We supply feed-axis motors to a large machine-tool builder, who reopens the price every year. The builder needs an AC servo motor for ballscrew and belt-driven axes. It must accept the flange holes, cables and drive already on the machines, so none of these can change.

The drive has a 600 V DC link. It switches the three phases in blocks, from three position signals 120 electrical degrees apart, and reads speed from a three-phase analogue voltage. The motor stands among chips and coolant splash, without a fan or piped air. Its cables must leave toward the rear. A fitter must be able to reach the feedback parts without taking the motor off its axis. Vertical axes have their own brakes.

| Need | Target or limit |
|---|---|
| Volume | 10,000 a year |
| Price to the builder | €240, falling 3% a year |
| Torque | 4.5 Nm at standstill, 18 Nm peak |
| Power | 1.35 kW at 3,000 rpm, 400 V mains |
| Speed signal | 30 to 50 V at 3,000 rpm |
| Mounting | IEC FF115: spigot 95 j6 × 3 mm, four 9 mm holes on a 115 mm circle |
| Shaft end | 19 k6 × 40 mm, 6 mm key, M6 centre thread |
| Belt pull | 600 N at the middle of the shaft end, 20,000 h at 3,000 rpm |
| End thrust | 200 N either way, briefly |
| Room behind the mounting face | 320 mm long, 130 mm wide, 100 mm above the axis |
| Mass | 11 kg at most |
| Protection | IP64 |
| Case temperature | 100 °C at most in 40 °C air |
| Cable plugs | M23, six-pole power and twelve-pole signal |

**Design reasoning**

Three things shape this motor: 4.5 Nm held without a fan, a flange whose screws must be reached from behind, and a price that is argued over every year. I start with the torque.

**Torque without a fan**

An induction motor would also heat its rotor, which sheds heat badly in still air. I choose surface magnets and a three-phase winding. Six poles keep the iron thin. The gap carries about 0.75 T, so half a pole sends 0.75 × π × 60 / 12 = 11.8 T·mm into the yoke, and 8 mm of yoke then runs at 1.5 T. Four poles would need 12 mm, and nearly 1 kg more iron.

The stack is 180 sheets of 0.5 mm M400-50A, 105 mm outside, with a 60 mm bore. Eighteen slots give one slot per pole and phase. Each phase has 3 × 56 turns, so the torque constant is 4 × 168 × 0.75 T × 0.09 m × 0.03 m = 1.36 Nm/A. Standstill torque takes 3.3 A. At 3,000 rpm the winding induces 1.36 × 314 = 427 V, which leaves the 600 V link enough to drive current.

Two phases of 2.8 ohms lose 2 × 2.8 × 3.3² = 61 W cold, about 77 W warm. With an estimated 40 W in the iron and 15 W in seal and bearings, and 3 W/K shed by skin and flange, the case rises about 45 K.

One slot per pole and phase cogs strongly. I split the rotor into three 30 mm cores and step them by a third of a slot pitch, 6.67°. Each core has three keyways, each offset by that step, so one pressing tool makes all three. The slugs from the stator bore would give rotor sheets almost free, but somebody must stack and bond them. The field in a surface-magnet core is nearly steady, so I take sintered steel.

The samarium-cobalt tiles are bonded between low ribs and held by a 0.3 mm glass band. That leaves a running gap of (60 − 59) / 2 = 0.5 mm.

**Getting at the flange screws**

The mounting holes lie 57.5 mm from the axis, inside the outline of a 115 mm square body. One answer is a body so slim that the 13 mm screw heads pass beside it. It would have to stay within 102 mm diameter, leaving about 92 mm for the stack. Torque goes with diameter squared times length, so the stack would grow from 90 to 117 mm and use up nearly all the length allowed.

I keep the 105 mm stack and put a narrower neck between flange and body. The flange is 8.5 mm thick, and there are 24.5 mm from its back to the ends of the tie rods. An M8 × 16 with its head needs 24 mm.

**Frame**

The front and rear shields and the end cover are A380 die castings, which suits 10,000 a year. The housing between the shields is extruded 6063-T6. Cast in one piece over its 157 mm it would need about 1° of draft, or 2.7 mm a side to bore away. In grey iron the housing alone would add 2 kg and break the mass limit.

The housing is shrunk onto the stack with 0.2 mm of interference. It outgrows the iron by 0.0012 mm/K, so 0.08 mm remain after a rise of 100 K. A set screw only clocks the stack.

Four M5 tie rods pull the shields together. Their holes in the housing stay as extruded, because drilling 157 mm deep at 5.5 mm is 28 diameters. An extruded hole may lie 0.3 mm out and a rod 0.125 mm. A 6 mm hole gives 0.5 mm a side for that 0.425 mm. At an estimated 3 kN a rod, friction carries 4 × 3,000 × 0.15 × 0.055 = 99 Nm, against 18 Nm at peak.

Each shield is centred by its register alone. The 3 mm dowel is tight in the housing and enters a 3.2 mm hole in the shield, so it doesn't fight the register.

**Shaft and bearings**

The bearing centres are 187.8 mm apart, and the belt pulls 44.2 mm ahead of the front one. That puts 600 × 232 / 187.8 = 741 N on the front bearing. A 6204, rated at about 13 kN, lasts (13,000 / 741)³ million turns, or 30,000 h. A 6004, at just under 10 kN, would reach only about 13,000 h. The C45 shaft is weakest at the circlip's groove, 19 mm across, where it sees 600 × 37.2 / 673 = 33 MPa in bending, before the notch's effect. A notch factor of 4 makes that 132 MPa, and C45 bears about 250 MPa in rotating bending.

A 6203 floats at the rear under a 95 N wave spring. The spring alone wouldn't hold 200 N of thrust, so the front outer ring is clamped between a shim and an inner cap. The rotor hides that cap during assembly. Its four M4 screws therefore come from the front, through the flange recess, and a fork on the cap rides on a rib of the shield to line up the threads.

A 24 × 35 × 7 lip seal runs on a hardened sleeve, whose end is also the pulley's shoulder. O-rings seal both registers and both connectors. Sponge gaskets, squeezed from 1.5 to 1 mm between metal stops, seal the cover and connector plate. Copper rings go under the four cap screws and the four cover screws, and thread locker seals the other screws that pass a wall.

**One trim for all poles**

Hall sensors beside the main winding would run hot and couldn't be adjusted. I put the feedback behind the rear bearing. A hub on a 1:10 taper carries two six-pole ring magnets, one for a small brushless tachogenerator and one for three Hall latches. The latches, which aren't in the model yet, will stand 40° apart, which is 120 electrical degrees.

The tachogenerator gives 4 × 270 × 0.75 × 0.01 × 0.0165 × 314 = 42 V. A pin and two flats set both ring magnets in line with the shaft's keys. The tacho stack and Hall board share one carrier, so turning it once sets both, and three clamps lock it.

**Leads, assembly and service**

The winding leads end in a keyed plug that passes a grommeted window in the rear shield, so that shield can go on after the stator is wired. Both M23 elbows are wired on the bench and screwed to a steel plate. They are staggered, so their ring nuts don't lie side by side. The thermistor is wired through the Hall board to the signal connector.

Assembly starts with the wound stator, shrunk into its housing. The rotor, with bearings and cap, goes into the front shield and is clamped. The housing follows, then the rear shield with its tie rods, the feedback, the connectors and the cover. For service, four M4 screws free the end cover. The hub has an M8 thread for drawing it off its taper.

**Check against the brief**

- Standstill torque: 3.3 A by calculation; the heating is to be tested.
- Peak torque: 18 / 1.36 = 13 A. I allow 16 A, because the teeth already carry 1.6 T. To be tested.
- 1.35 kW at 3,000 rpm: met on voltage, 427 V plus 23 V across the warm windings, of 600 V; heating to be tested.
- Speed signal: met by calculation, 42 V within 30 to 50 V.
- Flange, shaft end and cable plugs: met, to the sizes given. The connectors stand 28 mm apart across the motor, so two plugs wider than that would touch. The builder's plugs and their pin assignment must be compared before release.
- Rearward cables and access to the feedback: met by the layout. The position signals stay open until the Hall board carries its latches.
- Belt pull: bearing fatigue life met by calculation, 30,000 h against 20,000 h; the life of grease and lip seal is to be tested.
- Thrust: met; the front bearing is held both ways and bears about 3 kN axially against 200 N, though the circlip's groove leaves up to 0.1 mm of play against a rearward push.
- Room: met by the motor alone, without its cable plugs. It is 290 mm long to the cover screws, 117.5 mm wide over the side plug, and 90 mm high above the axis, within 320, 130 and 100 mm. The builder must say whether the plugs count; if so, the connectors must move forward.
- Mass: met, against 11 kg. The nominal figure is 8.5 kg, but the pieces add up to about 9.4 kg, and I use the heavier until one is weighed.
- IP64: to be tested. The EPDM port plug must first become NBR, because oily coolant swells it.
- Case: about 85 °C in 40 °C air, an estimate to be tested.
- Volume: the processes suit 10,000 a year, but cycle times for winding and assembly have to be worked out.
- Price: not costed. The die castings, the undrilled extrusion and the single core tool serve it. A priced parts list must be set against €240 and the yearly 3%.

Some weak spots stay open. The wall round each tie rod hole is only 2.25 mm at its thinnest; the extruder must confirm it. A shield can turn 0.1° on its dowel before the nuts are tight, which the carrier's trim takes out. An M8 × 16 leaves 7.5 mm of thread in the machine, enough for steel but short for cast iron or aluminium. I must ask which it is; the last two need a longer neck and screw. There is no brake, as vertical axes have their own, though two power contacts stay free for one.

design.py (build123d, millimetres) builds the pieces and their assembly, and ends with product, the parts list, where each made piece names the folder of its shop programs. Its other words: bodies: what moves as one, the first standing still; joins: how the copies of a body hold; joints: a tree, each at 0 in the pose drawn; cables: drawn only; order: each copy with the way it comes from, and how far; show: about six seconds of the product at work; stands: false if it is held, hung or bolted down; mounted: what a wall, door or bench holds; part_of: the larger machine; yearly: how many are made in a year; spec: the ratings, loads, sizes and flows of such a product; drives: what moves each axis; tools: tool points with their payload. Part 1 of 3:

FILE: design.py
"""Six-pole AC servo motor, 115 mm frame, 4.5 Nm, 3000 rpm, with brushless tachogenerator and Hall sensors.

Motor frame: Z runs rearward from the mounting face along the shaft, Y is up, X is to the right seen from behind.
"""
from functools import cache
from math import cos, radians, sin, sqrt, tan

from build123d import *


# ---------------------------------------------------------------- body and general sizes
SIDE, CORNER_R = 115, 18
HOUSING_AT, HOUSING_L, REAR_L = 47, 157, 79
REAR_AT = HOUSING_AT + HOUSING_L
END_AT = REAR_AT + REAR_L
STOCK = 0.5  # left on the die castings for turning
LEAD_IN = 0.5
PITCH = {2.5: 0.45, 3: 0.5, 4: 0.7, 5: 0.8, 6: 1, 8: 1.25, 10: 1}  # M10 is a fine thread
CLEARANCE = {2.5: 2.7, 3: 3.4, 4: 4.5, 5: 5.5, 6: 6.6}
TAP_DRILL = {2.5: 2.05, 3: 2.5, 4: 3.3, 5: 4.2, 6: 5, 8: 6.8, 10: 9}
POINT = 0.3  # length of a 118 degree drill point, per mm of diameter
TIE_SQUARE, TIE_D, TIE_L, TIE_GRIP, TIE_TAP = 95, 5, 181, 10, 12
TIE_THREADS = (16, 12)  # front, rear
DOWEL_D, DOWEL_L, DOWEL_R, DOWEL_ANGLE, DOWEL_HOLE = 3, 8, 58.5, 225, 5
DOWEL_CLEARANCE = 3.2  # ISO 273 fine, in the shields: the register centres each, and the dowel, tight in the housing, only clocks it
PIN_D, PIN_L, PIN_HOLE = 3, 6, 3  # index pins of the feedback unit
REGISTER_L, FRONT_REGISTER_D, REAR_REGISTER_D, REGISTER_PLAY = 7, 103, 106, 0.08
CORD, GROOVE_DEPTH, GROOVE_W, GROOVE_AT = 2, 1.5, 2.65, 2.35  # ISO 3601 radial seal
GASKET_T, GASKET_GAP = 1.5, 1  # silicone sponge, free and between its metal stops
SEAL_RING = (8, 4.2, 1)  # DIN 7603 A 4 x 8, under each screw whose hole leads inside

# ---------------------------------------------------------------- front shield
FLANGE, FLANGE_CORNER_D, FLANGE_BLEND = 104, 138, 4
FLANGE_T = 8.5  # 9 would leave voids where flange and neck meet
SPIGOT_D, SPIGOT_H, BOLT_CIRCLE, BOLT_HOLE, BOLT_SINK = 95, 3, 115, 9, 10.5  # IEC 60072 FF115, spigot j6
RECESS_D, RECESS_FLOOR, FLOOR_T = 91, 7.5, 3.5
HUB_D, HUB_FACE, HUB_BORE = 40, 2, 26.5
RIBS, RIB_W = 8, 3.2
CAP_CIRCLE, SEAT_D, SEAT_FACE, SEAT_BORE, SEAT_AT = 55, 13, 4.5, 9, 7
NECK_FRONT, NECK_REAR, NECK_FILLET = 46.5, 50, 2.5  # the slanted faces of the octagon, from the axis
PLATE_SIDE, PLATE_AT, PLATE_EDGE, NUT_AT, NUT_SEAT_R = 114, 39, 1.5, 39.6, 62
GUSSET_W, GUSSET_AT = 3.6, 12
SLIDE_DRAFT, CORE_DRAFT = 1.5, 2
FRONT_POCKET_D, NECK_WALL, BOSS_D, SCREW_BOSS_D, INNER_RIB_W, INNER_RIB_TO = 96, 4, 55, 7.5, 3, 28
SEAL_D, SEAL_W, SEAL_AT = 35, 7, 3.5  # DIN 3760 24 x 35 x 7
SEAL_LEAD = 1.5  # the seal's lead-in, 18 degrees
SEAL_MOUTH = SEAL_AT + SEAL_W + LEAD_IN + SEAL_LEAD
SLEEVE_D, SLEEVE_L = 24, 16  # its end is the shoulder of the shaft end, in the plane of the flange (IEC 60072)
CLIP_D, CLIP_T, CLIP_GROOVE = 19, 1.2, 1.3  # DIN 471
RELIEF_D, SHIM_BORE, SHIM_T = 41, 37, 0.5
FRONT_BEARING, FRONT_BEARING_AT = (20, 47, 14), SLEEVE_L + CLIP_T  # 6204
CAP_AT = FRONT_BEARING_AT + FRONT_BEARING[2]
CAP_D, CAP_BORE, CAP_T, CAP_PILOT, CAP_PLAY, CAP_SCREW_L = 68, 27, 5, 2, 0.2, 35
CAP_FACE = CAP_AT + CAP_PILOT - 0.05  # the shim is picked so that the cap's pilot squeezes the outer ring
GUIDE_ANGLE, GUIDE_R, GUIDE_W, GUIDE_TO = 90, 36, 2.5, 51  # a rib that takes the cap's fork before the bearing enters its seat
FORK_GAP, FORK_W, FORK_TO = 4.1, 13, 41

# ---------------------------------------------------------------- housing and stator
PROFILE_BORE, PROFILE_WALL, PROFILE_WEB, PROFILE_ROD_BOSS, PROFILE_FILLET = 102, 3, 7, 10.5, 1.6
PROFILE_ROD_HOLE = 6  # left as extruded, so wider than a drilled clearance hole
STATOR_D, SHEET, SHEETS = 105, 0.5, 180
# The housing goes on at 200 C, when it is 0.24 clear, and is left with about 105 MPa round its wall.
# It outgrows the stack by 0.0012 a kelvin: at 120 C, where the thermistor trips, 0.08 are left, which hold over 200 Nm.
SHRINK = 0.2
STACK_L = SHEETS * SHEET
STATOR_AT = HOUSING_AT + (HOUSING_L - STACK_L) / 2
STATOR_SCREW_D, STATOR_SCREW_L = 5, 6  # from below, into a groove of the stack, which it clocks
SLOTS, POLES, FIRST_SLOT = 18, 6, 20
SLOT_ANGLE = 360 / SLOTS
COIL_ANGLE = 360 / POLES
LAMINATE, HEAD_SLEEVE_D, HEAD_SLEEVE_L = 0.25, 102, 25
SEPARATOR_D, SEPARATOR_BORE, TONGUE_W, TONGUE_AT, TAB_W, TAB_L, TAB_AT = 101, 91, 10, 41, 8, 6.5, 44.35
# Radii of tooth tip and slot bottom; the wedge's legs lie inside the liner's over the lap; the coil heads lie in three tiers on the arc between two radii.
MOTOR = dict(outside=STATOR_D, bore=60, tooth=5, mouth=2.5, tip=31, bottom=44.5, corner=4, wedge=0.5, lap=4.5,
             length=STACK_L, arc=(45, 50.5), cuff=3, tier=6.6, step=6.9, wire=1.2, groove=(5.2, 1.2), grooves=6)
PTC_T, PTC_L, PTC_R, PTC_ANGLE = 3.5, 9, 39, 90

# ---------------------------------------------------------------- shaft and rotor
SHAFT_D, SHAFT_END, END_TAP, END_DRILL, CENTRE_D = 19, 40, 18, 21, 9.6  # IEC 60072 19 k6 x 40, DIN 332 centre M6
KEY_W, KEY_L, KEY_DEPTH, KEY_ANGLE = 6, 32, 3.5, 315
K5 = 0.01  # oversize of the bearing seats
LAND_D, BODY_D, COLLAR_D, CORE_SEAT_D, RING_SEAT_D, REAR_SHOULDER_D = 26, 29, 30, 26, 25, 22
CAP_STOP = CAP_AT + CAP_PILOT + CAP_T + 1  # the cap is captive between the bearing and this step of the shaft
CORE_PRESS, RING_PRESS, CORE_KEY_L, KEYWAY_DEPTH = 0.03, 0.05, 80, 2.8  # cores and rings go on at 180 C
CORE_D, MAGNET_T, MAGNET_ARC, MAGNET_RINGS, BOND, BAND_T = 52.4, 3, 54, 3, 0.05, 0.3
CORE_RIB_W, CORE_RIB_H = 2.5, 1.2  # between the magnets
MAGNET_L = STACK_L / MAGNET_RINGS
SKEW = SLOT_ANGLE / MAGNET_RINGS
MAGNET_D = CORE_D + 2 * MAGNET_T
CORE_TURNS = [(k - 1) * (2 * COIL_ANGLE + SKEW) for k in range(MAGNET_RINGS)]  # each core sits on another of its three keyways
BALANCE_D, BALANCE_T = 58, 6
REAR_BEARING, REAR_BEARING_AT = (17, 40, 12), REAR_AT + 2  # 6203
TAIL_AT = REAR_BEARING_AT + REAR_BEARING[2] + 1
TAPER_D, TAPER, TAPER_AT, TAPER_L, TAIL_TAP, TAIL_DRILL = 15, 1 / 10, REAR_AT + 26, 15, 11, 14
SHAFT_TO = TAPER_AT + TAPER_L
HUB_PIN_AT = 2  # behind the start of the taper, in line with the keys
HUB_PIN_SEAT = (TAPER_D - TAPER * HUB_PIN_AT) / 2

# ---------------------------------------------------------------- rear shield, from its joint face
REAR_SIDE, REAR_WALL, REAR_DRAFT, WEB_T, REAR_POCKET_D, CORNER_BOSS_D = 113.5, 3.5, 0.8, 4, 97, 7.5
REAR_BOSS_D, SPRING_SEAT, REAR_BOSS_TO, REAR_HOLE_D = 48, 17, 21, 26
WAVE_D, WAVE_BORE, WAVE_T, WAVE_FREE = 39, 30, 0.4, 4.5
RING_D, PILOT_D, PILOT_L, RING_TO, REAR_RIBS, REAR_RIB_TO = 71, 62, 2.5, 25, 6, 15
CLAMP_R, CLAMP_ANGLES, EARTH_R, EARTH_ANGLE, POST_D, POST_TAP = 40.5, (30, 150, 270), 42, 128, 8, 8
WINDOW_R, WINDOW_W, WINDOW_FROM, WINDOW_ARC, GROMMET_T = 42, 10, 52, 50, 0.5  # passes the winding's leads with their plugs
PHASE_ANGLE, PHASE_R, EAR_ANGLE, EAR_D, EAR_T = 345, 44.5, 22, 7.5, 3  # place of the phase socket, and its two ears
PHASE_PITCH, PHASE_PLUG, PHASE_SOCKET, PHASE_GRIP = 5.7, (6, 17, 20), (8.5, 19.5, 20), 12  # thick, wide, long
EAR_ANGLES = (PHASE_ANGLE - EAR_ANGLE, PHASE_ANGLE + EAR_ANGLE)
M3_POSTS = [(CLAMP_R, a) for a in CLAMP_ANGLES] + [(EARTH_R, a) for a in EAR_ANGLES]
COVER_SIDE, COVER_R, COVER_T, COVER_SQUARE, LIP_H, LIP_T, COVER_TAP = 111, 14, 2.5, 96.5, 3, 2.5, 10
COVER_WINDOW, COVER_WINDOW_R = 104.5, 8  # the gasket passes outside the screws
PLUG_AT, PLUG_Y, PLUG_THREAD, PLUG_HEAD, PLUG_FACE_D, PLUG_FACE = 9.5, -4, 10, 15.5, 16, 57
PLUG_CORD, PLUG_GLAND, PLUG_L, PLUG_BOSS_W = 1.5, 1.15, 8, 16  # DIN 3852 thread length
PORT_AT, PORT_Y, PORT_D, PORT_SINK_D, PORT_FLOOR = 68.5, 3, 9, 13, 54.8

# ---------------------------------------------------------------- connector plate and connectors
PAD_W, PAD_L, PAD_R, PAD_T, PAD_AT, PAD_TOP, PAD_PLAY = 73, 51, 3, 3, 39, 59, 0.3
PAD_FLOOR = PAD_TOP - PAD_T
PAD_GASKET_W = 54  # it lies sunk between the two ledges that the plate is screwed to
PAD_SCREWS, PAD_SINK, PAD_TAP = (60, 37), 6.8, 6
PAD_RIB_W, PAD_RIB_TO = 7, 45.5
OPENING_W, OPENING_L, OPENING_R, LEAD_HOLE = 46, 38, 6, 16
POWER_AT, SIGNAL_AT = (14, -10.5), (-14, 10.5)  # across and along, from the plate's middle
BASE, BASE_T, BASE_HOLES = 25, 3.5, 19.8  # M23 flange pattern
BASE_RING, BASE_CORD, BASE_GLAND, BASE_GROOVE_W = 19, 1.5, 1.15, 2.1  # the seal lies in a groove, so the flange bears on bare metal
COLUMN, COLUMN_H, COLUMN_BORE, ELBOW_H, ELBOW_D, ELBOW_BORE = 22, 30, 17, 18, 21, 13
POWER_FLUTE_D, DRIVER_D = 8, 5.2
COLLAR_AT, NUT_D, NUT_L, BARREL_D, BARREL_TO, BARREL_BORE = 12.5, 25.5, 6, 23, 29, 19  # M23 x 1
COLLAR_GROOVE_AT, COLLAR_GROOVE_W = 1.5, 0.6
INSERT_AT, INSERT_L, SKIRT_L, SKIRT_T = 14, 7, 5, 0.5  # the crimps lie sunk in the insert, 7 mm of path from the shell
CRIMP_AT, PIN_TO, EARTH_LEAD = 16, 27, 1.5  # the earth contact makes first and breaks last
EARTH_SPRING = (1.6, 2)  # from the earth contact to the shell
POWER_PIN_D, POWER_PIN_R, SIGNAL_PIN_D, SIGNAL_PIN_R = 2, 4.6, 1, (5, 1.9)

# ---------------------------------------------------------------- feedback unit
TACHO_SHEETS, TACHO_AT = 20, REAR_AT + 33
TACHO = dict(outside=56, bore=33, tooth=2.8, mouth=1.5, tip=17.4, bottom=23.4, corner=2, wedge=LAMINATE, lap=2,
             length=TACHO_SHEETS * SHEET, arc=(23.8, 26), cuff=1, tier=1.9, step=2.2, wire=0.6, groove=(PIN_D + 0.1, 1.3), grooves=1)
TACHO_TURN = 260  # its coils lie in phase with the motor's
STACK_PIN_ANGLE, STACK_PIN_AT, STACK_PIN_R = TACHO_TURN + SLOT_ANGLE / 2, TACHO_AT + TACHO["length"] / 2, 27
CARRIER_AT = REAR_AT + RING_TO
CARRIER_D, CARRIER_BORE, CARRIER_FLANGE_D, CARRIER_FLANGE_T, CARRIER_L = 68, 53, 74, 2.5, 29
BOARD_AT = CARRIER_AT + CARRIER_L
BOARD_D, BOARD_BORE, BOARD_T, BOARD_SCREW_R, BOARD_ANGLES, BOARD_HOLE, BOARD_TAP = 70, 15, 1.6, 31, (30, 150, 270), 3.2, 7.5
HALL_R, HALL_ANGLES, TACHO_PAD_R = 13, (230, 270, 310), 21  # 120 electrical degrees apart
SOCKET_AT, SOCKET_WAYS, PTC_SOCKET_AT, PTC_WAYS, SOCKET_PITCH, SOCKET_H, PLUG_H = (0, 20), 11, (16, 13), 2, 2, 6, 8  # JST PH
TACHO_HUB_D, TACHO_HUB_L, TACHO_COLLAR_D, TACHO_COLLAR_L, TAPER_BORE_L = 26, 26, 29, 6, 17
RING_MAGNET_D, RING_MAGNET_L, POSITION_BORE, POSITION_T = 32, 12, 20, 3
TACHO_FLAT, POSITION_FLAT, HUB_SLOT_W, HUB_SLOT_L = 12, 9, PIN_D + 0.05, 5  # all in line with the middle of a north pole
CLAMP_D, CLAMP_H, CLAMP_STEP = 10, 4, 2.4  # the step is lower than the carrier's flange, so it pinches
LUG_T, LUG_L, LUG_BARREL_D, LUG_TURN = 0.8, 14, 3.4, 35

# ---------------------------------------------------------------- plates and labels
RATING_L, RATING_W, RATING_T, RATING_AT, RATING_Y, RIVET_SPAN = 72, 26, 0.8, 85.5, 23.5, 62
RIVET_D, RIVET_L, RIVET_HOLE = 2, 5, 5
FILM = 0.2
DISC_D, DISC_AT, TRIANGLE_SIDE, TRIANGLE_AT, LABEL_W, LABEL_L, LABEL_AT = 20, 61, 30, 116, 51, 25, 191

BASE_UP = (Align.CENTER, Align.CENTER, Align.MIN)
BASE_DOWN = (Align.CENTER, Align.CENTER, Align.MAX)


def slope(degrees):
    return tan(radians(degrees))


def polar(r, angle):
    return r * cos(radians(angle)), r * sin(radians(angle))


def square(across, along=None):
    return [(i * across / 2, j * (along or across) / 2) for i, j in ((1, 1), (-1, 1), (-1, -1), (1, -1))]


def outline(corners, plane=Plane.XY):
    """A face through corners (u, v) or (u, v, radius)."""
    with BuildSketch(plane) as sketch:
        with BuildLine():
            Polyline([c[:2] for c in corners], close=True)
        make_face()
        for u, v, *radius in corners:
            if radius:
                fillet(sketch.vertices().sort_by_distance((u, v, 0))[0], radius[0])
    return sketch.sketch


def half_section(*corners):
    """A profile (radius, z) to revolve about Z."""
    return outline(corners, Plane.XZ)


def annulus(outside, bore, z=0):
    with BuildSketch(Plane.XY.offset(z)) as sketch:
        Circle(outside / 2)
        Circle(bore / 2, mode=Mode.SUBTRACT)
    return sketch.sketch


def ring(outside, bore, length):
    with BuildPart() as part:
        extrude(annulus(outside, bore), length)
    return part.part


def drilled(d, depth):
    """The room of a blind hole that runs down from z = 0."""
    with BuildPart() as hole:
        revolve(half_section((0, 0), (d / 2, 0), (d / 2, -depth), (0, -depth - POINT * d)), Axis.Z)
    return hole.part


def drill_depth(d, depth):
    return depth + 3 * PITCH[d]


def tapped(d, depth):
    """The room of a blind thread that runs down from z = 0."""
    with BuildPart() as hole:
        add(drilled(TAP_DRILL[d], drill_depth(d, depth)))
        Cylinder(d / 2, depth, align=BASE_DOWN)
    return hole.part


def forward(x, y, z):
    """A place on a face that looks toward the shaft end."""
    return Location((x, y, z), (180, 0, 0))


def on_top(x, y, z):
    return Location((x, y, z), (-90, 0, 0))


def below(y, z):
    return Location((0, -y, z), (90, 0, 0))


def on_side(x, y, z):
    return Location((-x, y, z), (0, -90, 0))


def radial(r, z):
    """A place on the X axis that looks outward."""
    return Location((r, 0, z), (0, 90, 0))


def post(d, z0, z1, draft=CORE_DRAFT):
    """A cast boss that is d across at its free end z1."""
    with BuildPart() as boss:
        revolve(half_section((0, z0), (d / 2 + abs(z1 - z0) * slope(draft), z0), (d / 2, z1), (0, z1)), Axis.Z)
    return boss.part


def rib(width, r0, r1, z0, z1, draft=CORE_DRAFT):
    """A cast rib along X that is so wide at its free edge z1."""
    root = width / 2 + abs(z1 - z0) * slope(draft)
    with BuildPart() as web:
        extrude(outline([(-root, z0), (root, z0), (width / 2, z1), (-width / 2, z1)], Plane.YZ.offset(r0)), r1 - r0, dir=(1, 0, 0))
    return web.part


def register_profile(d, face, way):
    """The turned outside of a spigot with its O-ring groove, from its root to its tip."""
    r, floor = (d - REGISTER_PLAY) / 2, d / 2 - GROOVE_DEPTH
    steps = [(r, 0), (r, GROOVE_AT), (floor, GROOVE_AT), (floor, GROOVE_AT + GROOVE_W), (r, GROOVE_AT + GROOVE_W),
             (r, REGISTER_L - LEAD_IN), (r - LEAD_IN, REGISTER_L)]
    return [(radius, face + way * z) for radius, z in steps]


# ================================================================ die castings
def flange_outline():
    with BuildSketch() as flange:
        Rectangle(FLANGE, FLANGE)
        Circle(FLANGE_CORNER_D / 2, mode=Mode.INTERSECT)
        fillet(flange.vertices(), FLANGE_BLEND)
    return flange.sketch


def neck_notch():
    """The room between flange and rear plate at one corner."""
    far, lean = SIDE * 0.7, slope(SLIDE_DRAFT)
    front, rear = FLANGE_T, PLATE_AT + 0.3
    with BuildPart() as notch:
        extrude(half_section((NECK_FRONT, front, 1), (NECK_REAR, rear, NECK_FILLET + 0.5), (NUT_SEAT_R, NUT_AT), (far, NUT_AT),
                             (far, front - (far - NECK_FRONT) * lean)), SIDE / 2, both=True)
    return notch.part


def neck_flat():
    """The room over one flat of flange and neck."""
    with BuildPart() as flat:
        extrude(half_section((FLANGE / 2, -SPIGOT_H), (FLANGE / 2, PLATE_AT, NECK_FILLET), (FLANGE / 2 + 8, PLATE_AT + 8 * slope(SLIDE_DRAFT)),
                             (FLANGE / 2 + 8, -SPIGOT_H)), SIDE / 2, both=True)
    return flat.part


def plate_edge():
    """The room of the chamfer round the rear plate's front edge."""
    with BuildPart() as edge:
        extrude(rounded_square(SIDE, PLATE_AT), PLATE_EDGE)
        loft([rounded_square(PLATE_SIDE - 2 * PLATE_EDGE, PLATE_AT), rounded_square(PLATE_SIDE, PLATE_AT + PLATE_EDGE)], mode=Mode.SUBTRACT)
    return edge.part


def gusset():
    """A wedge that rises from the neck to the rim of the rear plate."""
    root, half = FLANGE / 2 - 1, GUSSET_W / 2
    with BuildPart() as wedge:
        for z, top in ((GUSSET_AT - 1, FLANGE / 2 - 0.2), (PLATE_AT + PLATE_EDGE, PLATE_SIDE / 2 - 0.1)):
            foot = half + (top - root) * slope(6)
            add(outline([(root, -foot), (top, -half), (top, half), (root, foot)], Plane.XY.offset(z)))
        loft(ruled=True)
    return wedge.part


def flange_recess():
    """The room between spigot, hub, ribs and the seats of the four cap screws."""
    with BuildPart() as recess:
        revolve(half_section((0, -SPIGOT_H), (RECESS_D / 2, -SPIGOT_H), (RECESS_D / 2 - 0.6, RECESS_FLOOR), (HUB_D / 2 + 0.3, RECESS_FLOOR),
                             (HUB_D / 2, HUB_FACE), (0, HUB_FACE)), Axis.Z)
        with PolarLocations(0, RIBS, 180 / RIBS):
            add(rib(RIB_W, HUB_D / 2 - 1, RECESS_D / 2, RECESS_FLOOR, HUB_FACE, 4), mode=Mode.SUBTRACT)
        with PolarLocations(0, 4):
            add(rib(SEAT_BORE - 1, HUB_D / 2 - 1, CAP_CIRCLE / 2, RECESS_FLOOR, SEAT_FACE, 4), mode=Mode.SUBTRACT)
        with PolarLocations(CAP_CIRCLE / 2, 4):
            add(post(SEAT_D, RECESS_FLOOR, SEAT_FACE, 4), mode=Mode.SUBTRACT)
        fillet(recess.edges().group_by(Axis.Z)[-1], 0.6)
        with PolarLocations(CAP_CIRCLE / 2, 4):
            add(post(SEAT_BORE, SEAT_FACE, SEAT_AT, 10))
    return recess.part


def front_pocket(floor, boss_to, tip):
    """The room round the bearing boss and in its bores. Four flats keep the wall even behind the slanted faces of the neck."""
    rim, bore = FRONT_POCKET_D / 2, FRONT_BEARING[1] / 2
    with BuildPart() as pocket:
        revolve(half_section((rim, tip), (rim - 0.3, HOUSING_AT - 2), (rim - 1.2, floor, 1.5), (BOSS_D / 2 + 0.8, floor, 1.5), (BOSS_D / 2, boss_to),
                             (bore - STOCK, boss_to), (bore - 2 * STOCK, FRONT_BEARING_AT),
                             (RELIEF_D / 2, FRONT_BEARING_AT), (RELIEF_D / 2, FRONT_BEARING_AT - SHIM_T), (RELIEF_D / 2 - 0.3, SEAL_MOUTH, 1),
                             (SEAL_D / 2 - 0.4, SEAL_MOUTH), (SEAL_D / 2 - 0.8, SEAL_AT + STOCK), (HUB_BORE / 2 - STOCK, SEAL_AT + STOCK),
                             (HUB_BORE / 2 - STOCK - 0.2, HUB_FACE), (0, HUB_FACE), (0, tip)), Axis.Z)
        for angle in range(45, 360, 90):
            flat = half_section((NECK_FRONT - NECK_WALL, floor - 1), (SIDE / 2, floor - 1), (SIDE / 2, HOUSING_AT), (rim, HOUSING_AT))
            extrude(flat.rotate(Axis.Z, angle), SIDE / 4, both=True, mode=Mode.SUBTRACT)
    return pocket.part


def guide_rib(root):
    lean = (GUIDE_TO - CAP_FACE) * slope(CORE_DRAFT)
    with BuildPart() as guide:
        add(rib(GUIDE_W, GUIDE_R - 2, FRONT_POCKET_D / 2 + 1, root, GUIDE_TO))
        split(bisect_by=Plane((GUIDE_R + lean, 0, GUIDE_TO), z_dir=(1, 0, -slope(CORE_DRAFT))))
    return guide.part


@cache
def front_shield_casting():
    back, tip, floor, boss_to = HOUSING_AT + STOCK, HOUSING_AT + REGISTER_L, RECESS_FLOOR + FLOOR_T, CAP_AT + CAP_PILOT + STOCK
    with BuildPart() as casting:
        # flange, octagonal neck and rear plate
        with BuildSketch(Plane.XY.offset(-STOCK)):
            RectangleRounded(PLATE_SIDE, PLATE_SIDE, CORNER_R - (SIDE - PLATE_SIDE) / 2)
        extrude(amount=back + STOCK)
        with BuildSketch(Plane.XY.offset(-STOCK)):
            Circle(SIDE)
            add(flange_outline(), mode=Mode.SUBTRACT)
        extrude(amount=2 * FLANGE_T, mode=Mode.SUBTRACT)
        with PolarLocations(0, 4):
            add(neck_flat(), mode=Mode.SUBTRACT)
        with PolarLocations(0, 4, 45):
            add(neck_notch(), mode=Mode.SUBTRACT)
        add(plate_edge(), mode=Mode.SUBTRACT)
        with PolarLocations(0, 4):
            add(gusset())
        add(post(SPIGOT_D + 2 * STOCK, -STOCK, -SPIGOT_H))
        add(post(FRONT_REGISTER_D + 2 * STOCK, back, tip))
        add(flange_recess(), mode=Mode.SUBTRACT)
        # pocket, bearing boss and cored bores
        add(front_pocket(floor, boss_to, tip), mode=Mode.SUBTRACT)
        with PolarLocations(CAP_CIRCLE / 2 + 0.5, 4):
            add(post(SCREW_BOSS_D, floor, boss_to, 1.5))
        with PolarLocations(CAP_CIRCLE / 2, 4):
            add(post(CLEARANCE[4] - 1.2, SEAT_AT, floor + 5), mode=Mode.SUBTRACT)
        with PolarLocations(0, 4):
            add(rib(INNER_RIB_W, BOSS_D / 2, FRONT_POCKET_D / 2 + 1, floor - 1, INNER_RIB_TO))
        with Locations(Rotation(0, 0, GUIDE_ANGLE)):
            add(guide_rib(floor - 1))
    return casting.part


def make_front_shield():
    tip, r = HOUSING_AT + REGISTER_L, SPIGOT_D / 2
    bore, seal, shoulder = FRONT_BEARING[1] / 2, SEAL_D / 2, FRONT_BEARING_AT - SHIM_T
    with BuildPart() as shield:
        add(front_shield_casting())
        # mounting face and spigot
        revolve(half_section((r - LEAD_IN, -SPIGOT_H), (r, LEAD_IN - SPIGOT_H), (r, 0), (SIDE, 0), (SIDE, -SPIGOT_H)), Axis.Z, mode=Mode.SUBTRACT)
        # joint face and register
        revolve(half_section(*register_profile(FRONT_REGISTER_D, HOUSING_AT, 1), (SIDE, tip), (SIDE, HOUSING_AT)), Axis.Z, mode=Mode.SUBTRACT)
        # cap face, bearing seat H6, seal seat H8, shaft passage
        revolve(half_section((0, 0), (HUB_BORE / 2, 0), (HUB_BORE / 2, SEAL_AT), (seal, SEAL_AT), (seal, SEAL_MOUTH - SEAL_LEAD),
                             (seal + LEAD_IN, SEAL_MOUTH), (seal + LEAD_IN, shoulder), (bore, shoulder), (bore, CAP_FACE - LEAD_IN),
                             (bore + LEAD_IN, CAP_FACE), (CAP_D / 2, CAP_FACE), (CAP_D / 2, CAP_FACE + 1), (0, CAP_FACE + 1)), Axis.Z, mode=Mode.SUBTRACT)
        with Locations(*[forward(*polar(BOLT_CIRCLE / 2, a), 0) for a in range(45, 360, 90)]):
            CounterSinkHole(BOLT_HOLE / 2, BOLT_SINK / 2, FLANGE_T + 1, 90)
        with Locations(*[(x, y, HOUSING_AT) for x, y in square(TIE_SQUARE)]):
            Hole(CLEARANCE[TIE_D] / 2, HOUSING_AT - PLATE_AT)
        with PolarLocations(CAP_CIRCLE / 2, 4):
            Hole(CLEARANCE[4] / 2)
        with Locations((*polar(DOWEL_R, DOWEL_ANGLE), HOUSING_AT)):
            add(drilled(DOWEL_CLEARANCE, DOWEL_HOLE), mode=Mode.SUBTRACT)
    return shield.part


def rounded_square(side, z):
    """The body's outline, drawn in or out to this width."""
    with BuildSketch(Plane.XY.offset(z)) as sketch:
        RectangleRounded(side, side, CORNER_R - (SIDE - side) / 2)
    return sketch.sketch


def rear_pocket():
    """The room of the feedback unit, with a boss left standing in each corner."""
    with BuildPart() as pocket:
        for z in (WEB_T, REAR_L):
            lean = (REAR_L - z) * slope(REAR_DRAFT)
            with BuildSketch(Plane.XY.offset(z)) as section:
                add(rounded_square(REAR_SIDE - 2 * REAR_WALL - 2 * lean, 0))
                with Locations(*square(COVER_SQUARE)):
                    Circle(CORNER_BOSS_D / 2 + lean, mode=Mode.SUBTRACT)
                fillet([v for v in section.vertices() if min(abs(v.X), abs(v.Y)) > SIDE / 2 - CORNER_R + 0.01], 2.3 - lean)
        loft(ruled=True)
        fillet(pocket.edges().group_by(Axis.Z)[0], 0.8)
    return pocket.part


@cache
def rear_shield_casting():
    ring_to, bore, cored = RING_TO + STOCK, REAR_BEARING[1] / 2, SPRING_SEAT - STOCK
    with BuildPart() as casting:
        loft([rounded_square(SIDE, -STOCK), rounded_square(REAR_SIDE, REAR_L)])
        add(rear_pocket(), mode=Mode.SUBTRACT)
        add(post(REAR_REGISTER_D + 2 * STOCK, -STOCK, -REGISTER_L))
        # bearing boss and the ring that carries the tachogenerator
        revolve(half_section((0, WEB_T), (RING_D / 2 + 0.6, WEB_T), (RING_D / 2, ring_to), (PILOT_D / 2 - STOCK, ring_to), (PILOT_D / 2 - STOCK - 0.7, WEB_T + 0.5, 1),
                             (REAR_BOSS_D / 2 + 0.6, WEB_T + 0.5, 1), (REAR_BOSS_D / 2, REAR_BOSS_TO, 1.5), (0, REAR_BOSS_TO)), Axis.Z)
        with PolarLocations(0, REAR_RIBS, CLAMP_ANGLES[0]):
            add(rib(INNER_RIB_W, REAR_BOSS_D / 2 - 1, PILOT_D / 2, WEB_T, REAR_RIB_TO))
        revolve(half_section((0, -REGISTER_L), (REAR_POCKET_D / 2, -REGISTER_L), (REAR_POCKET_D / 2 - 0.4, 0, 1), (bore - STOCK, 0), (bore - 2 * STOCK, cored),
                             (REAR_HOLE_D / 2, cored), (REAR_HOLE_D / 2 - 0.2, cored + 2.5), (REAR_HOLE_D / 2, REAR_BOSS_TO), (0, REAR_BOSS_TO)),
                Axis.Z, mode=Mode.SUBTRACT)
        # bosses for clamps, earth, phase socket, dowel, connector plate and screw plug, and cored holes for the tie rods
        for r, angle in (*M3_POSTS, (EARTH_R, EARTH_ANGLE)):
            with Locations(polar(r, angle)):
                add(post(POST_D, WEB_T, ring_to, 1.2))
            with Locations(Rotation(0, 0, angle)):
                add(rib(INNER_RIB_W, RING_D / 2 - 1, r, WEB_T, ring_to))
        with Locations(*square(TIE_SQUARE)):
            add(post(2 * TIE_D, WEB_T, TIE_TAP))
            add(post(TAP_DRILL[TIE_D] - 1, -STOCK, TIE_GRIP, 1.5), mode=Mode.SUBTRACT)
        with Locations(polar(DOWEL_R, DOWEL_ANGLE)):
            add(post(POST_D, WEB_T, 2 * DOWEL_HOLE))
        with Locations(*[Location((x, 0, 0), (0, 0, 90)) for x in (-PAD_SCREWS[0] / 2, PAD_SCREWS[0] / 2)]):
            add(wall_rib(PAD_RIB_TO, PAD_RIB_W, PAD_AT + PAD_L / 2))
        with Locations(Location((0, PLUG_Y, 0), (0, 0, 180))):
            add(wall_rib(PLUG_FACE - PLUG_L, PLUG_BOSS_W, PLUG_AT + PLUG_BOSS_W / 2))
        extrude(lead_window(), WEB_T, dir=(0, 0, 1), mode=Mode.SUBTRACT)
    return casting.part


def lead_window(grow=0, z=0):
    with BuildSketch(Plane.XY.offset(z)) as window:
        SlotArc(CenterArc((0, 0), WINDOW_R, WINDOW_FROM, WINDOW_ARC, mode=Mode.PRIVATE), WINDOW_W + 2 * grow)
    return window.sketch


def wall_rib(inner, width, top):
    """Thickens the wall on +X for a thread, from the web to top."""
    root, grow = SIDE / 2 - 2, (top - WEB_T) * slope(REAR_DRAFT)
    with BuildPart() as web:
        for z, more in ((WEB_T, grow), (top, 0)):
            with BuildSketch(Plane.XY.offset(z)):
                with Locations((root, 0)):
                    RectangleRounded(2 * (root - inner + more), width + 2 * more, 2 + more)
        loft()
        split(bisect_by=Plane.YZ.offset(root), keep=Keep.BOTTOM)
    return web.part


def make_rear_shield():
    bore, pilot = REAR_BEARING[1] / 2, PILOT_D / 2
    with BuildPart() as shield:
        add(rear_shield_casting())
        # joint face, register and bearing seat H6
        revolve(half_section(*register_profile(REAR_REGISTER_D, 0, -1), (SIDE, -REGISTER_L), (SIDE, 0)), Axis.Z, mode=Mode.SUBTRACT)
        revolve(half_section((0, 0), (bore + 2 * LEAD_IN, 0), (bore, 2 * LEAD_IN), (bore, SPRING_SEAT), (0, SPRING_SEAT)), Axis.Z, mode=Mode.SUBTRACT)
        # seat of the tachogenerator
        revolve(half_section((pilot - 3, RING_TO - PILOT_L - 0.5), (pilot, RING_TO - PILOT_L - 0.5), (pilot, RING_TO - LEAD_IN), (pilot + LEAD_IN, RING_TO),
                             (EARTH_R + POST_D / 2 + 0.5, RING_TO), (EARTH_R + POST_D / 2 + 0.5, RING_TO + 1), (pilot - 3, RING_TO + 1)), Axis.Z, mode=Mode.SUBTRACT)
        # seat and opening of the connector plate
        with BuildSketch(Plane(on_top(0, PAD_FLOOR, PAD_AT))):
            RectangleRounded(PAD_W + 2 * PAD_PLAY, PAD_L + 2 * PAD_PLAY, PAD_R + PAD_PLAY)
        extrude(amount=PAD_T, mode=Mode.SUBTRACT)
        with BuildSketch(Plane(on_top(0, PAD_FLOOR, PAD_AT))):
            RectangleRounded(PAD_GASKET_W + 2 * PAD_PLAY, PAD_L + 2 * PAD_PLAY, PAD_R + PAD_PLAY)
        extrude(amount=-GASKET_GAP, mode=Mode.SUBTRACT)
        with BuildSketch(Plane(on_top(0, PAD_FLOOR, PAD_AT))):
            RectangleRounded(OPENING_W, OPENING_L, OPENING_R)
        extrude(amount=-REAR_WALL - 1, mode=Mode.SUBTRACT)
        with Locations(*[on_top(x, PAD_FLOOR, PAD_AT + z) for x, z in square(*PAD_SCREWS)]):
            add(tapped(3, PAD_TAP), mode=Mode.SUBTRACT)
        # side ports
        with Locations(on_side(SIDE / 2, PLUG_Y, PLUG_AT)):
            CounterBoreHole(PLUG_THREAD / 2, PLUG_FACE_D / 2, SIDE / 2 - PLUG_FACE, PLUG_L + 2)
        with Locations(on_side(SIDE / 2, PORT_Y, PORT_AT)):
            CounterBoreHole(PORT_D / 2, PORT_SINK_D / 2, SIDE / 2 - PORT_FLOOR, 2 * REAR_WALL)
        # threads and dowel hole along the axis
        with Locations(*[forward(x, y, 0) for x, y in square(TIE_SQUARE)]):
            add(tapped(TIE_D, TIE_TAP), mode=Mode.SUBTRACT)
        with Locations(forward(*polar(DOWEL_R, DOWEL_ANGLE), 0)):
            add(drilled(DOWEL_CLEARANCE, DOWEL_HOLE), mode=Mode.SUBTRACT)
        with Locations(*[(x, y, REAR_L) for x, y in square(COVER_SQUARE)]):
            add(tapped(4, COVER_TAP), mode=Mode.SUBTRACT)
        with Locations(*[(*polar(*place), RING_TO) for place in M3_POSTS]):
            add(tapped(3, POST_TAP), mode=Mode.SUBTRACT)
        with Locations((*polar(EARTH_R, EARTH_ANGLE), RING_TO)):
            add(tapped(4, POST_TAP), mode=Mode.SUBTRACT)
    return shield.part


def cover_stop():
    """A horseshoe round a screw, open toward the gasket: the screw clamps metal on metal."""
    with BuildPart() as stop:
        with BuildSketch():
            Circle(CORNER_BOSS_D / 2)
            Circle(CLEARANCE[4] / 2, mode=Mode.SUBTRACT)
            with Locations((1.2, 0)):
                Rectangle(CORNER_BOSS_D, CORNER_BOSS_D, align=(Align.MIN, Align.CENTER), mode=Mode.SUBTRACT)
        extrude(amount=-GASKET_GAP)
    return stop.part


def make_end_cover():
    lip_d = REAR_SIDE - 2 * REAR_WALL - 4
    with BuildPart() as cover:
        with BuildSketch():
            RectangleRounded(COVER_SIDE, COVER_SIDE, COVER_R)
        extrude(amount=COVER_T, taper=3)
        fillet(cover.edges().group_by(Axis.Z)[-1], 0.5)
        revolve(half_section((lip_d / 2 + 0.2, 0), (lip_d / 2, -LIP_H, 0.8), (lip_d / 2 - LIP_T, -LIP_H, 0.8), (lip_d / 2 - LIP_T - 0.2, 0)), Axis.Z)
        with PolarLocations(0, 6):
            add(rib(LIP_T - 0.5, 0, lip_d / 2 - LIP_T / 2, 0, 1 - LIP_H, 5))
        add(post(10, 0, -LIP_H, 5))
        with PolarLocations(COVER_SQUARE / sqrt(2), 4, 45):
            add(cover_stop())
        with Locations(*square(COVER_SQUARE)):
            Cone(CLEARANCE[4] / 2, CLEARANCE[4] / 2 + 0.15, COVER_T, align=BASE_UP, mode=Mode.SUBTRACT)
    return cover.part


# ================================================================ housing, tie rods, plates and gaskets
def housing_channel():
    """One of the eight channels beside the tie rods."""
    with BuildSketch() as channel:
        add(rounded_square(SIDE - 2 * PROFILE_WALL, 0))
        Polygon((0, 0), (SIDE, 0), (SIDE, SIDE), align=None, mode=Mode.INTERSECT)
        Circle(STATOR_D / 2 + PROFILE_WALL, mode=Mode.SUBTRACT)
        Rectangle(2 * SIDE, PROFILE_WEB, rotation=45, mode=Mode.SUBTRACT)
        with Locations(square(TIE_SQUARE)[0]):
            Circle(PROFILE_ROD_BOSS / 2, mode=Mode.SUBTRACT)
        offset(amount=-PROFILE_FILLET)
        offset(amount=PROFILE_FILLET)
    return channel.sketch


@cache
def housing_profile():
    with BuildSketch() as profile:
        RectangleRounded(SIDE, SIDE, CORNER_R)
        Circle(PROFILE_BORE / 2, mode=Mode.SUBTRACT)
        with Locations(*square(TIE_SQUARE)):
            Circle(PROFILE_ROD_HOLE / 2, mode=Mode.SUBTRACT)
        with PolarLocations(0, 4):
            add(housing_channel(), mode=Mode.SUBTRACT)
            add(housing_channel().mirror(Plane.XZ), mode=Mode.SUBTRACT)
    return profile.sketch


def housing_bore():
    """Front register, stator seat and rear register, from the front end."""
    front, seat, rear = FRONT_REGISTER_D / 2, (STATOR_D - SHRINK) / 2, REAR_REGISTER_D / 2
    shoulder, step = STATOR_AT - HOUSING_AT, HOUSING_L - 2 * REGISTER_L
    return [(front + 0.7, 0), (front, 2), (front, shoulder), (seat, shoulder), (seat, step - 2), (rear, step),
            (rear, HOUSING_L - 2), (rear + 0.7, HOUSING_L)]


RIVETS_AT = [RATING_AT + way * RIVET_SPAN / 2 for way in (-1, 1)]


def make_housing():
    with BuildPart() as housing:
        extrude(housing_profile(), HOUSING_L, dir=(0, 0, 1))
        revolve(half_section((0, 0), *housing_bore(), (0, HOUSING_L)), Axis.Z, mode=Mode.SUBTRACT)
        with Locations(forward(*polar(DOWEL_R, DOWEL_ANGLE), 0), (*polar(DOWEL_R, DOWEL_ANGLE), HOUSING_L)):
            add(drilled(DOWEL_D, DOWEL_HOLE), mode=Mode.SUBTRACT)
        with Locations(*[on_side(SIDE / 2, RATING_Y, z - HOUSING_AT) for z in RIVETS_AT]):
            add(drilled(RIVET_D, RIVET_HOLE), mode=Mode.SUBTRACT)
        with Locations(below(SIDE / 2, HOUSING_L / 2)):
            Hole(STATOR_SCREW_D / 2, STATOR_SCREW_L)
    return housing.part


def make_tie_rod():
    with BuildPart() as rod:
        Cylinder(TIE_D / 2, TIE_L, align=BASE_UP)
        chamfer(rod.edges().filter_by(GeomType.CIRCLE), LEAD_IN)
    return rod.part


def cap_outline(z=0):
    """A disc with a fork on its X axis."""
    with BuildSketch(Plane.XY.offset(z)) as plan:
        Circle(CAP_D / 2)
        Rectangle(FORK_TO, FORK_W, align=(Align.MIN, Align.CENTER))
        with Locations((GUIDE_R - 1, 0)):
            Rectangle(FORK_W, FORK_GAP, align=(Align.MIN, Align.CENTER), mode=Mode.SUBTRACT)
        fillet(plan.vertices().filter_by_position(Axis.X, CAP_D / 2 - 1, FORK_TO).filter_by(lambda v: abs(v.Y) > 1), 0.8)
    return plan.sketch


def cap_blank():
    """As sintered: its pilot enters the bearing's seat and bears on the outer ring alone."""
    pilot, relief = (FRONT_BEARING[1] - CAP_PLAY) / 2, RELIEF_D / 2
    with BuildPart() as cap:
        extrude(cap_outline(CAP_PILOT), CAP_T)
        revolve(half_section((relief, 0), (pilot - LEAD_IN, 0), (pilot, LEAD_IN), (pilot, CAP_PILOT), (relief, CAP_PILOT)), Axis.Z)
        Hole(CAP_BORE / 2)
    return cap.part


def make_bearing_cap():
    with BuildPart() as cap:
        add(cap_blank())
        with PolarLocations(CAP_CIRCLE / 2, 4):
            Hole(4 / 2)
    return cap.part


def base_holes(at):
    """The four screws of a connector, in the plate's flat (its y runs forward)."""
    return [(at[0] + x, -at[1] + y) for x, y in square(BASE_HOLES)]


def make_connector_plate():
    with BuildPart() as plate:
        with BuildSketch():
            RectangleRounded(PAD_W, PAD_L, PAD_R)
            with Locations(*[(x, -z) for x, z in (POWER_AT, SIGNAL_AT)]):
                Circle(LEAD_HOLE / 2, mode=Mode.SUBTRACT)
            with Locations(*base_holes(POWER_AT), *base_holes(SIGNAL_AT)):
                Circle(2.5 / 2, mode=Mode.SUBTRACT)
        extrude(amount=PAD_T)
        with Locations(*[(x, y, PAD_T) for x, y in square(*PAD_SCREWS)]):
            CounterSinkHole(CLEARANCE[3] / 2, PAD_SINK / 2, PAD_T, 90)
    return plate.part


def make_plate_gasket():
    with BuildPart() as gasket:
        with BuildSketch():
            RectangleRounded(PAD_GASKET_W, PAD_L, PAD_R)
            RectangleRounded(OPENING_W, OPENING_L, OPENING_R, mode=Mode.SUBTRACT)
        extrude(amount=GASKET_T)
    return gasket.part


def make_cover_gasket():
    with BuildPart() as gasket:
        with BuildSketch():
            RectangleRounded(COVER_SIDE, COVER_SIDE, COVER_R)
            RectangleRounded(COVER_WINDOW, COVER_WINDOW, COVER_WINDOW_R, mode=Mode.SUBTRACT)
        extrude(amount=GASKET_T)
    return gasket.part


def make_window_grommet():
    with BuildPart() as grommet:
        extrude(lead_window(), WEB_T, dir=(0, 0, 1))
        for z in (-GROMMET_T, WEB_T):
            extrude(lead_window(GROMMET_T, z), GROMMET_T, dir=(0, 0, 1))
        extrude(lead_window(-GROMMET_T, -GROMMET_T), WEB_T + 2 * GROMMET_T, dir=(0, 0, 1), mode=Mode.SUBTRACT)
    return grommet.part


def make_rating_plate():
    with BuildPart() as plate:
        with BuildSketch():
            RectangleRounded(RATING_L, RATING_W, 1)
            with GridLocations(RIVET_SPAN, 0, 2, 1):
                Circle(RIVET_D / 2 + 0.1, mode=Mode.SUBTRACT)
        extrude(amount=RATING_T)
    return plate.part


def make_red_disc():
    with BuildPart() as label:
        Cylinder(DISC_D / 2, FILM, align=BASE_UP)
    return label.part


def triangle_corners():
    return [(*polar(TRIANGLE_SIDE / sqrt(3), a), 1) for a in (30, 150, 270)]


def make_heat_label():
    with BuildPart() as label:
        extrude(outline(triangle_corners()), FILM, dir=(0, 0, 1))
    return label.part


def make_shock_label():
    with BuildPart() as label:
        with BuildSketch():
            RectangleRounded(LABEL_W, LABEL_L, 1)
        extrude(amount=FILM)
    return label.part


# ================================================================ stators of motor and tachogenerator
def slot_half_width(stator, x, inset=0):
    """Between parallel-sided teeth, at x from the axis."""
    half = SLOT_ANGLE / 2
    return x * slope(half) - (stator["tooth"] / 2 + inset) / cos(radians(half))


def slot_corners(stator):
    """A half-closed slot on the X axis, from inside the bore outward and back."""
    side = [(stator["bore"] / 2 - 1, stator["mouth"] / 2), (stator["tip"], stator["mouth"] / 2), (stator["tip"], slot_half_width(stator, stator["tip"])),
            (stator["bottom"], slot_half_width(stator, stator["bottom"]), stator["corner"])]
    return [(x, -y, *r) for x, y, *r in side] + side[::-1]


def slot_room(stator, inset, start):
    """The slot from start outward, less a lining."""
    bottom = stator["bottom"] - inset
    side = [(start, slot_half_width(stator, start, inset)), (bottom, slot_half_width(stator, bottom, inset), stator["corner"] - inset)]
    return outline([(x, -y, *r) for x, y, *r in side] + side[::-1])


def groove_corners(stator):
    """A groove in the rim, on the X axis."""
    width, depth = stator["groove"]
    return [(stator["outside"] / 2 + x, y, 0.3) for x, y in square(2 * depth, width)]


def lamination(stator):  # fully processed electrical steel, insulated on both faces
    with BuildPart() as sheet:
        with BuildSketch():
            add(annulus(stator["outside"], stator["bore"]))
            with PolarLocations(0, SLOTS):
                add(outline(slot_corners(stator)), mode=Mode.SUBTRACT)
            with PolarLocations(0, stator["grooves"], SLOT_ANGLE / 2):
                add(outline(groove_corners(stator)), mode=Mode.SUBTRACT)
        extrude(amount=SHEET)
    return sheet.part


def make_stator_lamination():
    return lamination(MOTOR)


def make_tacho_lamination():
    return lamination(TACHO)


def liner(stator):
    """Lines the slot up to the tooth tips, and stands out at both ends."""
    with BuildPart() as lining:
        with BuildSketch():
            add(slot_room(stator, 0, stator["tip"] + LAMINATE))
            add(slot_room(stator, LAMINATE, stator["tip"]), mode=Mode.SUBTRACT)
        extrude(amount=stator["length"] + 2 * stator["cuff"])
    return lining.part


def wedge_room(stator, inset, end, radius):
    """The slot inside its liner from the tooth tips to end, less a lining."""
    start, lined = stator["tip"] + inset, LAMINATE + inset
    side = [(start, slot_half_width(stator, start, lined), radius), (end, slot_half_width(stator, end, lined))]
    return outline([(x, -y, *r) for x, y, *r in side] + side[::-1])

def wedge(stator):
    """A channel over the coil: it shuts the slot's mouth, and its legs lap the liner's."""
    t, end = stator["wedge"], stator["tip"] + stator["lap"]
    with BuildPart() as channel:
        with BuildSketch():
            add(wedge_room(stator, 0, end, 2 * t))
            add(wedge_room(stator, t, end + 1, t), mode=Mode.SUBTRACT)
        extrude(amount=stator["length"] + 2 * stator["cuff"])
    return channel.part


def make_slot_liner():
    return liner(MOTOR)


def make_slot_wedge():
    return wedge(MOTOR)


def make_tacho_liner():
    return liner(TACHO)


def make_tacho_wedge():
    return wedge(TACHO)


def make_head_sleeve():
    return ring(HEAD_SLEEVE_D, HEAD_SLEEVE_D - 2 * LAMINATE, HEAD_SLEEVE_L)


TONGUE_ANGLES = [k * COIL_ANGLE for k in range(POLES)]
TAB_ANGLES = [(k * POLES + slot) * SLOT_ANGLE for k in range(POLES // 2) for slot in (1, 2)]


def separator_tab():
    t, inner, edge = LAMINATE, TAB_AT + LAMINATE, SEPARATOR_BORE / 2 + 1
    with BuildPart() as tab:
        extrude(half_section((TAB_AT, t - TAB_L), (inner, t - TAB_L), (inner, 0, t), (edge, 0), (edge, t), (TAB_AT, t, 2 * t)), TAB_W / 2, both=True)
    return tab.part


def make_phase_separator():
    """Lies on one phase's coil heads, under the next one's. Tongues cover the knees, and tabs hang between the heads and the coil sides that pass them."""
    with BuildPart() as separator:
        with BuildSketch():
            add(annulus(SEPARATOR_D, SEPARATOR_BORE))
            with PolarLocations(TONGUE_AT, len(TONGUE_ANGLES)):
                Rectangle(SEPARATOR_BORE / 2 + 1 - TONGUE_AT, TONGUE_W, align=(Align.MIN, Align.CENTER))
        extrude(amount=LAMINATE)
        with Locations(*[Rotation(0, 0, a) for a in TAB_ANGLES]):
            add(separator_tab())
    return separator.part


def coil_side(stator):
    """What liner and wedge leave of the slot."""
    t, end = stator["wedge"], stator["tip"] + stator["lap"]
    with BuildSketch() as side:
        add(slot_room(stator, LAMINATE, end))
        add(wedge_room(stator, t, end, t))
    return side.sketch


def head_top(stator, phase):
    """How far a phase's coil heads stand beyond the stack."""
    return stator["cuff"] + phase * stator["step"] + stator["tier"]


def coil(stator, phase):
    """A full-pitch coil: two sides in their slots, and a head at each end that passes outside the other phases."""
    side = coil_side(stator)
    (inner, outer), top, tier = stator["arc"], head_top(stator, phase), stator["tier"]
    half, round_r = slot_half_width(stator, stator["bottom"] - stator["corner"], LAMINATE) - 0.4, (outer - inner) / 4
    with BuildPart() as turns:
        with BuildSketch(Plane.XY.offset(-top)):
            with PolarLocations(0, 2, 0, COIL_ANGLE, endpoint=True):
                add(side)
        extrude(amount=stator["length"] + 2 * top)
        for z in (-top, stator["length"] + top - tier):
            revolve(half_section((inner, z, round_r), (outer, z, round_r), (outer, z + tier, round_r), (inner, z + tier, round_r)), Axis.Z, COIL_ANGLE)
            with Locations(*[Location((0, 0, z), (0, 0, a)) for a in (0, COIL_ANGLE)]):
                add(coil_knee(stator["bottom"] - stator["corner"], outer - 0.1, half, tier, round_r))
    return turns.part


def coil_knee(r0, r1, half, tier, round_r):
    """Where a coil side turns outward into its head."""
    with BuildPart() as knee:
        extrude(outline([(r0, -half), (r1, -half, 0.8 * half), (r1, half, 0.8 * half), (r0, half)]), tier, dir=(0, 0, 1))
    return knee.part


def winding(stator, phase):  # each bundle of turns is one solid
    """Three coils in series, wound from one wire."""
    middle = sum(stator["arc"]) / 2, stator["length"] + head_top(stator, phase) - stator["tier"] / 2
    with BuildPart() as crossover:
        with BuildSketch(Plane.XZ):
            with Locations(middle):
                Circle(stator["wire"] / 2)
        revolve(axis=Axis.Z, revolution_arc=COIL_ANGLE + 2)
    with BuildPart() as group:
        with PolarLocations(0, POLES // 2):
            add(coil(stator, phase))
        with PolarLocations(0, 2, COIL_ANGLE - 1, 2 * COIL_ANGLE, endpoint=True):
            add(crossover.part)
    return group.part


def make_phase_winding(phase):
    return winding(MOTOR, phase)


def make_tacho_winding(phase):
    return winding(TACHO, phase)


def make_thermistor():
    with BuildPart() as bead:
        with BuildSketch():
            RectangleRounded(PTC_T, MOTOR["tooth"] + 2 * LAMINATE, 1)
        extrude(amount=PTC_L)
    return bead.part


# ================================================================ rotor
def shaft_steps():
    """The shaft's outside from the front end to the tail, without the circlip's groove: each stretch as its (radius, z)."""
    end, front, rear, c = SHAFT_D / 2, (FRONT_BEARING[0] + K5) / 2, (REAR_BEARING[0] + K5) / 2, LEAD_IN
    collar, core, seat = (COLLAR_D + RING_PRESS) / 2, (CORE_SEAT_D + CORE_PRESS) / 2, (RING_SEAT_D + RING_PRESS) / 2
    collar_at, core_to, seat_to = STATOR_AT - BALANCE_T - 1, STATOR_AT + STACK_L - 3, STATOR_AT + STACK_L + BALANCE_T + 1
    return dict(
        drive=[(end - 2 * c, -SHAFT_END), (end, 2 * c - SHAFT_END), (end, 0), (front, 0.8), (front, CAP_AT)],
        body=[(LAND_D / 2, CAP_AT), (LAND_D / 2, CAP_STOP), (BODY_D / 2, CAP_STOP), (BODY_D / 2, collar_at - 2)],
        collar=[(collar, collar_at), (collar, STATOR_AT)],
        rotor=[(core, STATOR_AT), (core, core_to), (seat, core_to + 2), (seat, seat_to)],
        neck=[(REAR_SHOULDER_D / 2, seat_to + 4), (REAR_SHOULDER_D / 2, REAR_BEARING_AT)],
        bearing=[(rear, REAR_BEARING_AT), (rear, TAIL_AT)],
        tail=[(TAPER_D / 2, TAIL_AT + 2), (TAPER_D / 2, TAPER_AT), ((TAPER_D - TAPER * TAPER_L) / 2, SHAFT_TO)])


# middle, length and floor of the seats of the drive key and the cores' key
KEY_SEATS = [(-SHAFT_END / 2, KEY_L, SHAFT_D / 2 - KEY_DEPTH), (STATOR_AT + STACK_L / 2, CORE_KEY_L, CORE_SEAT_D / 2 - KEY_DEPTH)]


def centre_hole(tap, drill, mouth):
    """DIN 332 form D, M6."""
    with BuildPart() as hole:
        add(drilled(TAP_DRILL[6], drill))
        Cylinder(6 / 2, tap, align=BASE_DOWN)
        Cone(0, mouth / 2, mouth / 2 / slope(30), align=BASE_DOWN)
    return hole.part


def make_shaft():
    with BuildPart() as shaft:
        revolve(half_section((0, -SHAFT_END), *sum(shaft_steps().values(), []), (0, SHAFT_TO)), Axis.Z)
        extrude(annulus(COLLAR_D, CLIP_D, FRONT_BEARING_AT - CLIP_GROOVE), CLIP_GROOVE, mode=Mode.SUBTRACT)
        with Locations(forward(0, 0, -SHAFT_END)):
            add(centre_hole(END_TAP, END_DRILL, CENTRE_D), mode=Mode.SUBTRACT)
        with Locations((0, 0, SHAFT_TO)):
            add(centre_hole(TAIL_TAP, TAIL_DRILL, CENTRE_D - 2), mode=Mode.SUBTRACT)
        for middle, length, floor in KEY_SEATS:
            with BuildSketch(Plane.YZ.offset(floor)):
                with Locations((0, middle)):
                    SlotOverall(length, KEY_W, rotation=90)
            extrude(amount=KEY_W, mode=Mode.SUBTRACT)
        with Locations(radial(HUB_PIN_SEAT + 1, TAPER_AT + HUB_PIN_AT)):
            add(drilled(PIN_D, PIN_HOLE + 1), mode=Mode.SUBTRACT)
    return shaft.part


def make_key(length):
    with BuildPart() as key:
        with BuildSketch(Plane.YZ):
            SlotOverall(length, KEY_W, rotation=90)
        extrude(amount=KEY_W)
        chamfer(key.edges().filter_by(lambda e: e.bounding_box().size.X < 0.01), 0.3)
    return key.part


def chamfered_ring(outside, bore, length, edge=LEAD_IN):
    with BuildPart() as part:
        extrude(annulus(outside, bore), length)
        chamfer(part.edges().filter_by(GeomType.CIRCLE), edge)
    return part.part


def core_outline():
    """Ribs stand between the magnets' seats."""
    with BuildSketch() as plan:
        Circle(CORE_D / 2)
        with PolarLocations(CORE_D / 2, POLES, COIL_ANGLE / 2):
            RectangleRounded(2 * CORE_RIB_H, CORE_RIB_W, 0.4)
    return plan.sketch


def core_bore(d):
    """Three keyways, each under a north pole, and a third of a slot pitch further round than the last."""
    with BuildSketch() as plan:
        Circle(d / 2)
        with Locations(*[Rotation(0, 0, -turn) for turn in CORE_TURNS]):
            RectangleRounded(CORE_SEAT_D / 2 + KEYWAY_DEPTH, KEY_W + 0.1, 0.25, align=(Align.MIN, Align.CENTER))
    return plan.sketch


def make_rotor_core():  # soft magnetic sintered iron
    bore = CORE_SEAT_D / 2
    with BuildPart() as core:
        extrude(core_outline(), MAGNET_L)
        extrude(core_bore(CORE_SEAT_D), MAGNET_L, mode=Mode.SUBTRACT)
        Cone(bore + LEAD_IN, bore - LEAD_IN, 2 * LEAD_IN, align=BASE_UP, mode=Mode.SUBTRACT)
    return core.part


def make_balance_ring():
    return chamfered_ring(BALANCE_D, RING_SEAT_D, BALANCE_T)


def make_front_balance_ring():
    return chamfered_ring(BALANCE_D, COLLAR_D, BALANCE_T)


def make_magnet():
    inner, outer = CORE_D / 2 + BOND / 2, MAGNET_D / 2
    with BuildPart() as tile:
        revolve(half_section((inner, BOND), (outer, BOND), (outer, MAGNET_L - BOND), (inner, MAGNET_L - BOND)), Axis.Z, MAGNET_ARC)
    return tile.part


def make_rotor_band():
    return ring(MAGNET_D + 2 * BAND_T, MAGNET_D + BOND, STACK_L)


# ================================================================ feedback unit
def tacho_hub_steps():
    collar, seat, nose = TACHO_COLLAR_D / 2, (TACHO_HUB_D - BOND) / 2, (POSITION_BORE - BOND) / 2
    step = TACHO_HUB_L - POSITION_T
    return [(collar, 0), (collar, TACHO_COLLAR_L), (seat, TACHO_COLLAR_L), (seat, step - LEAD_IN), (seat - LEAD_IN, step), (nose, step),
            (nose, TACHO_HUB_L - LEAD_IN), (nose - LEAD_IN, TACHO_HUB_L)]


HUB_FLATS = [(TACHO_FLAT, TACHO_COLLAR_L), (POSITION_FLAT, TACHO_HUB_L - POSITION_T)]


def make_tacho_hub():
    small = (TAPER_D - TAPER * TAPER_BORE_L) / 2
    with BuildPart() as hub:  # the M8 thread draws it off its taper
        revolve(half_section(*tacho_hub_steps(), (8 / 2, TACHO_HUB_L), (8 / 2, TAPER_BORE_L), (small, TAPER_BORE_L),
                             ((TAPER_D - TAPER * LEAD_IN) / 2, LEAD_IN), (TAPER_D / 2 + LEAD_IN, 0)), Axis.Z)
        for flat, start in HUB_FLATS:
            with Locations((flat - BOND / 2, 0, start)):
                Box(TACHO_HUB_D, TACHO_HUB_D, TACHO_HUB_L, align=(Align.MIN, Align.CENTER, Align.MIN), mode=Mode.SUBTRACT)
        with BuildSketch(Plane.YZ):  # for the shaft's index pin
            SlotOverall(2 * HUB_SLOT_L, HUB_SLOT_W, rotation=90)
        extrude(amount=TACHO_COLLAR_D, mode=Mode.SUBTRACT)
    return hub.part


def ring_magnet(bore, flat, length):
    """Magnetised to the flat in its bore."""
    with BuildPart() as magnet:
        with BuildSketch():
            Circle(bore / 2)
            split(bisect_by=Plane.YZ.offset(flat), keep=Keep.BOTTOM)
        hole = extrude(amount=length, mode=Mode.PRIVATE)
        Cylinder(RING_MAGNET_D / 2, length, align=BASE_UP)
        add(hole, mode=Mode.SUBTRACT)
    return magnet.part


def make_tacho_magnet():
    return ring_magnet(TACHO_HUB_D, TACHO_FLAT, RING_MAGNET_L)


def make_position_magnet():
    return ring_magnet(POSITION_BORE, POSITION_FLAT, POSITION_T)
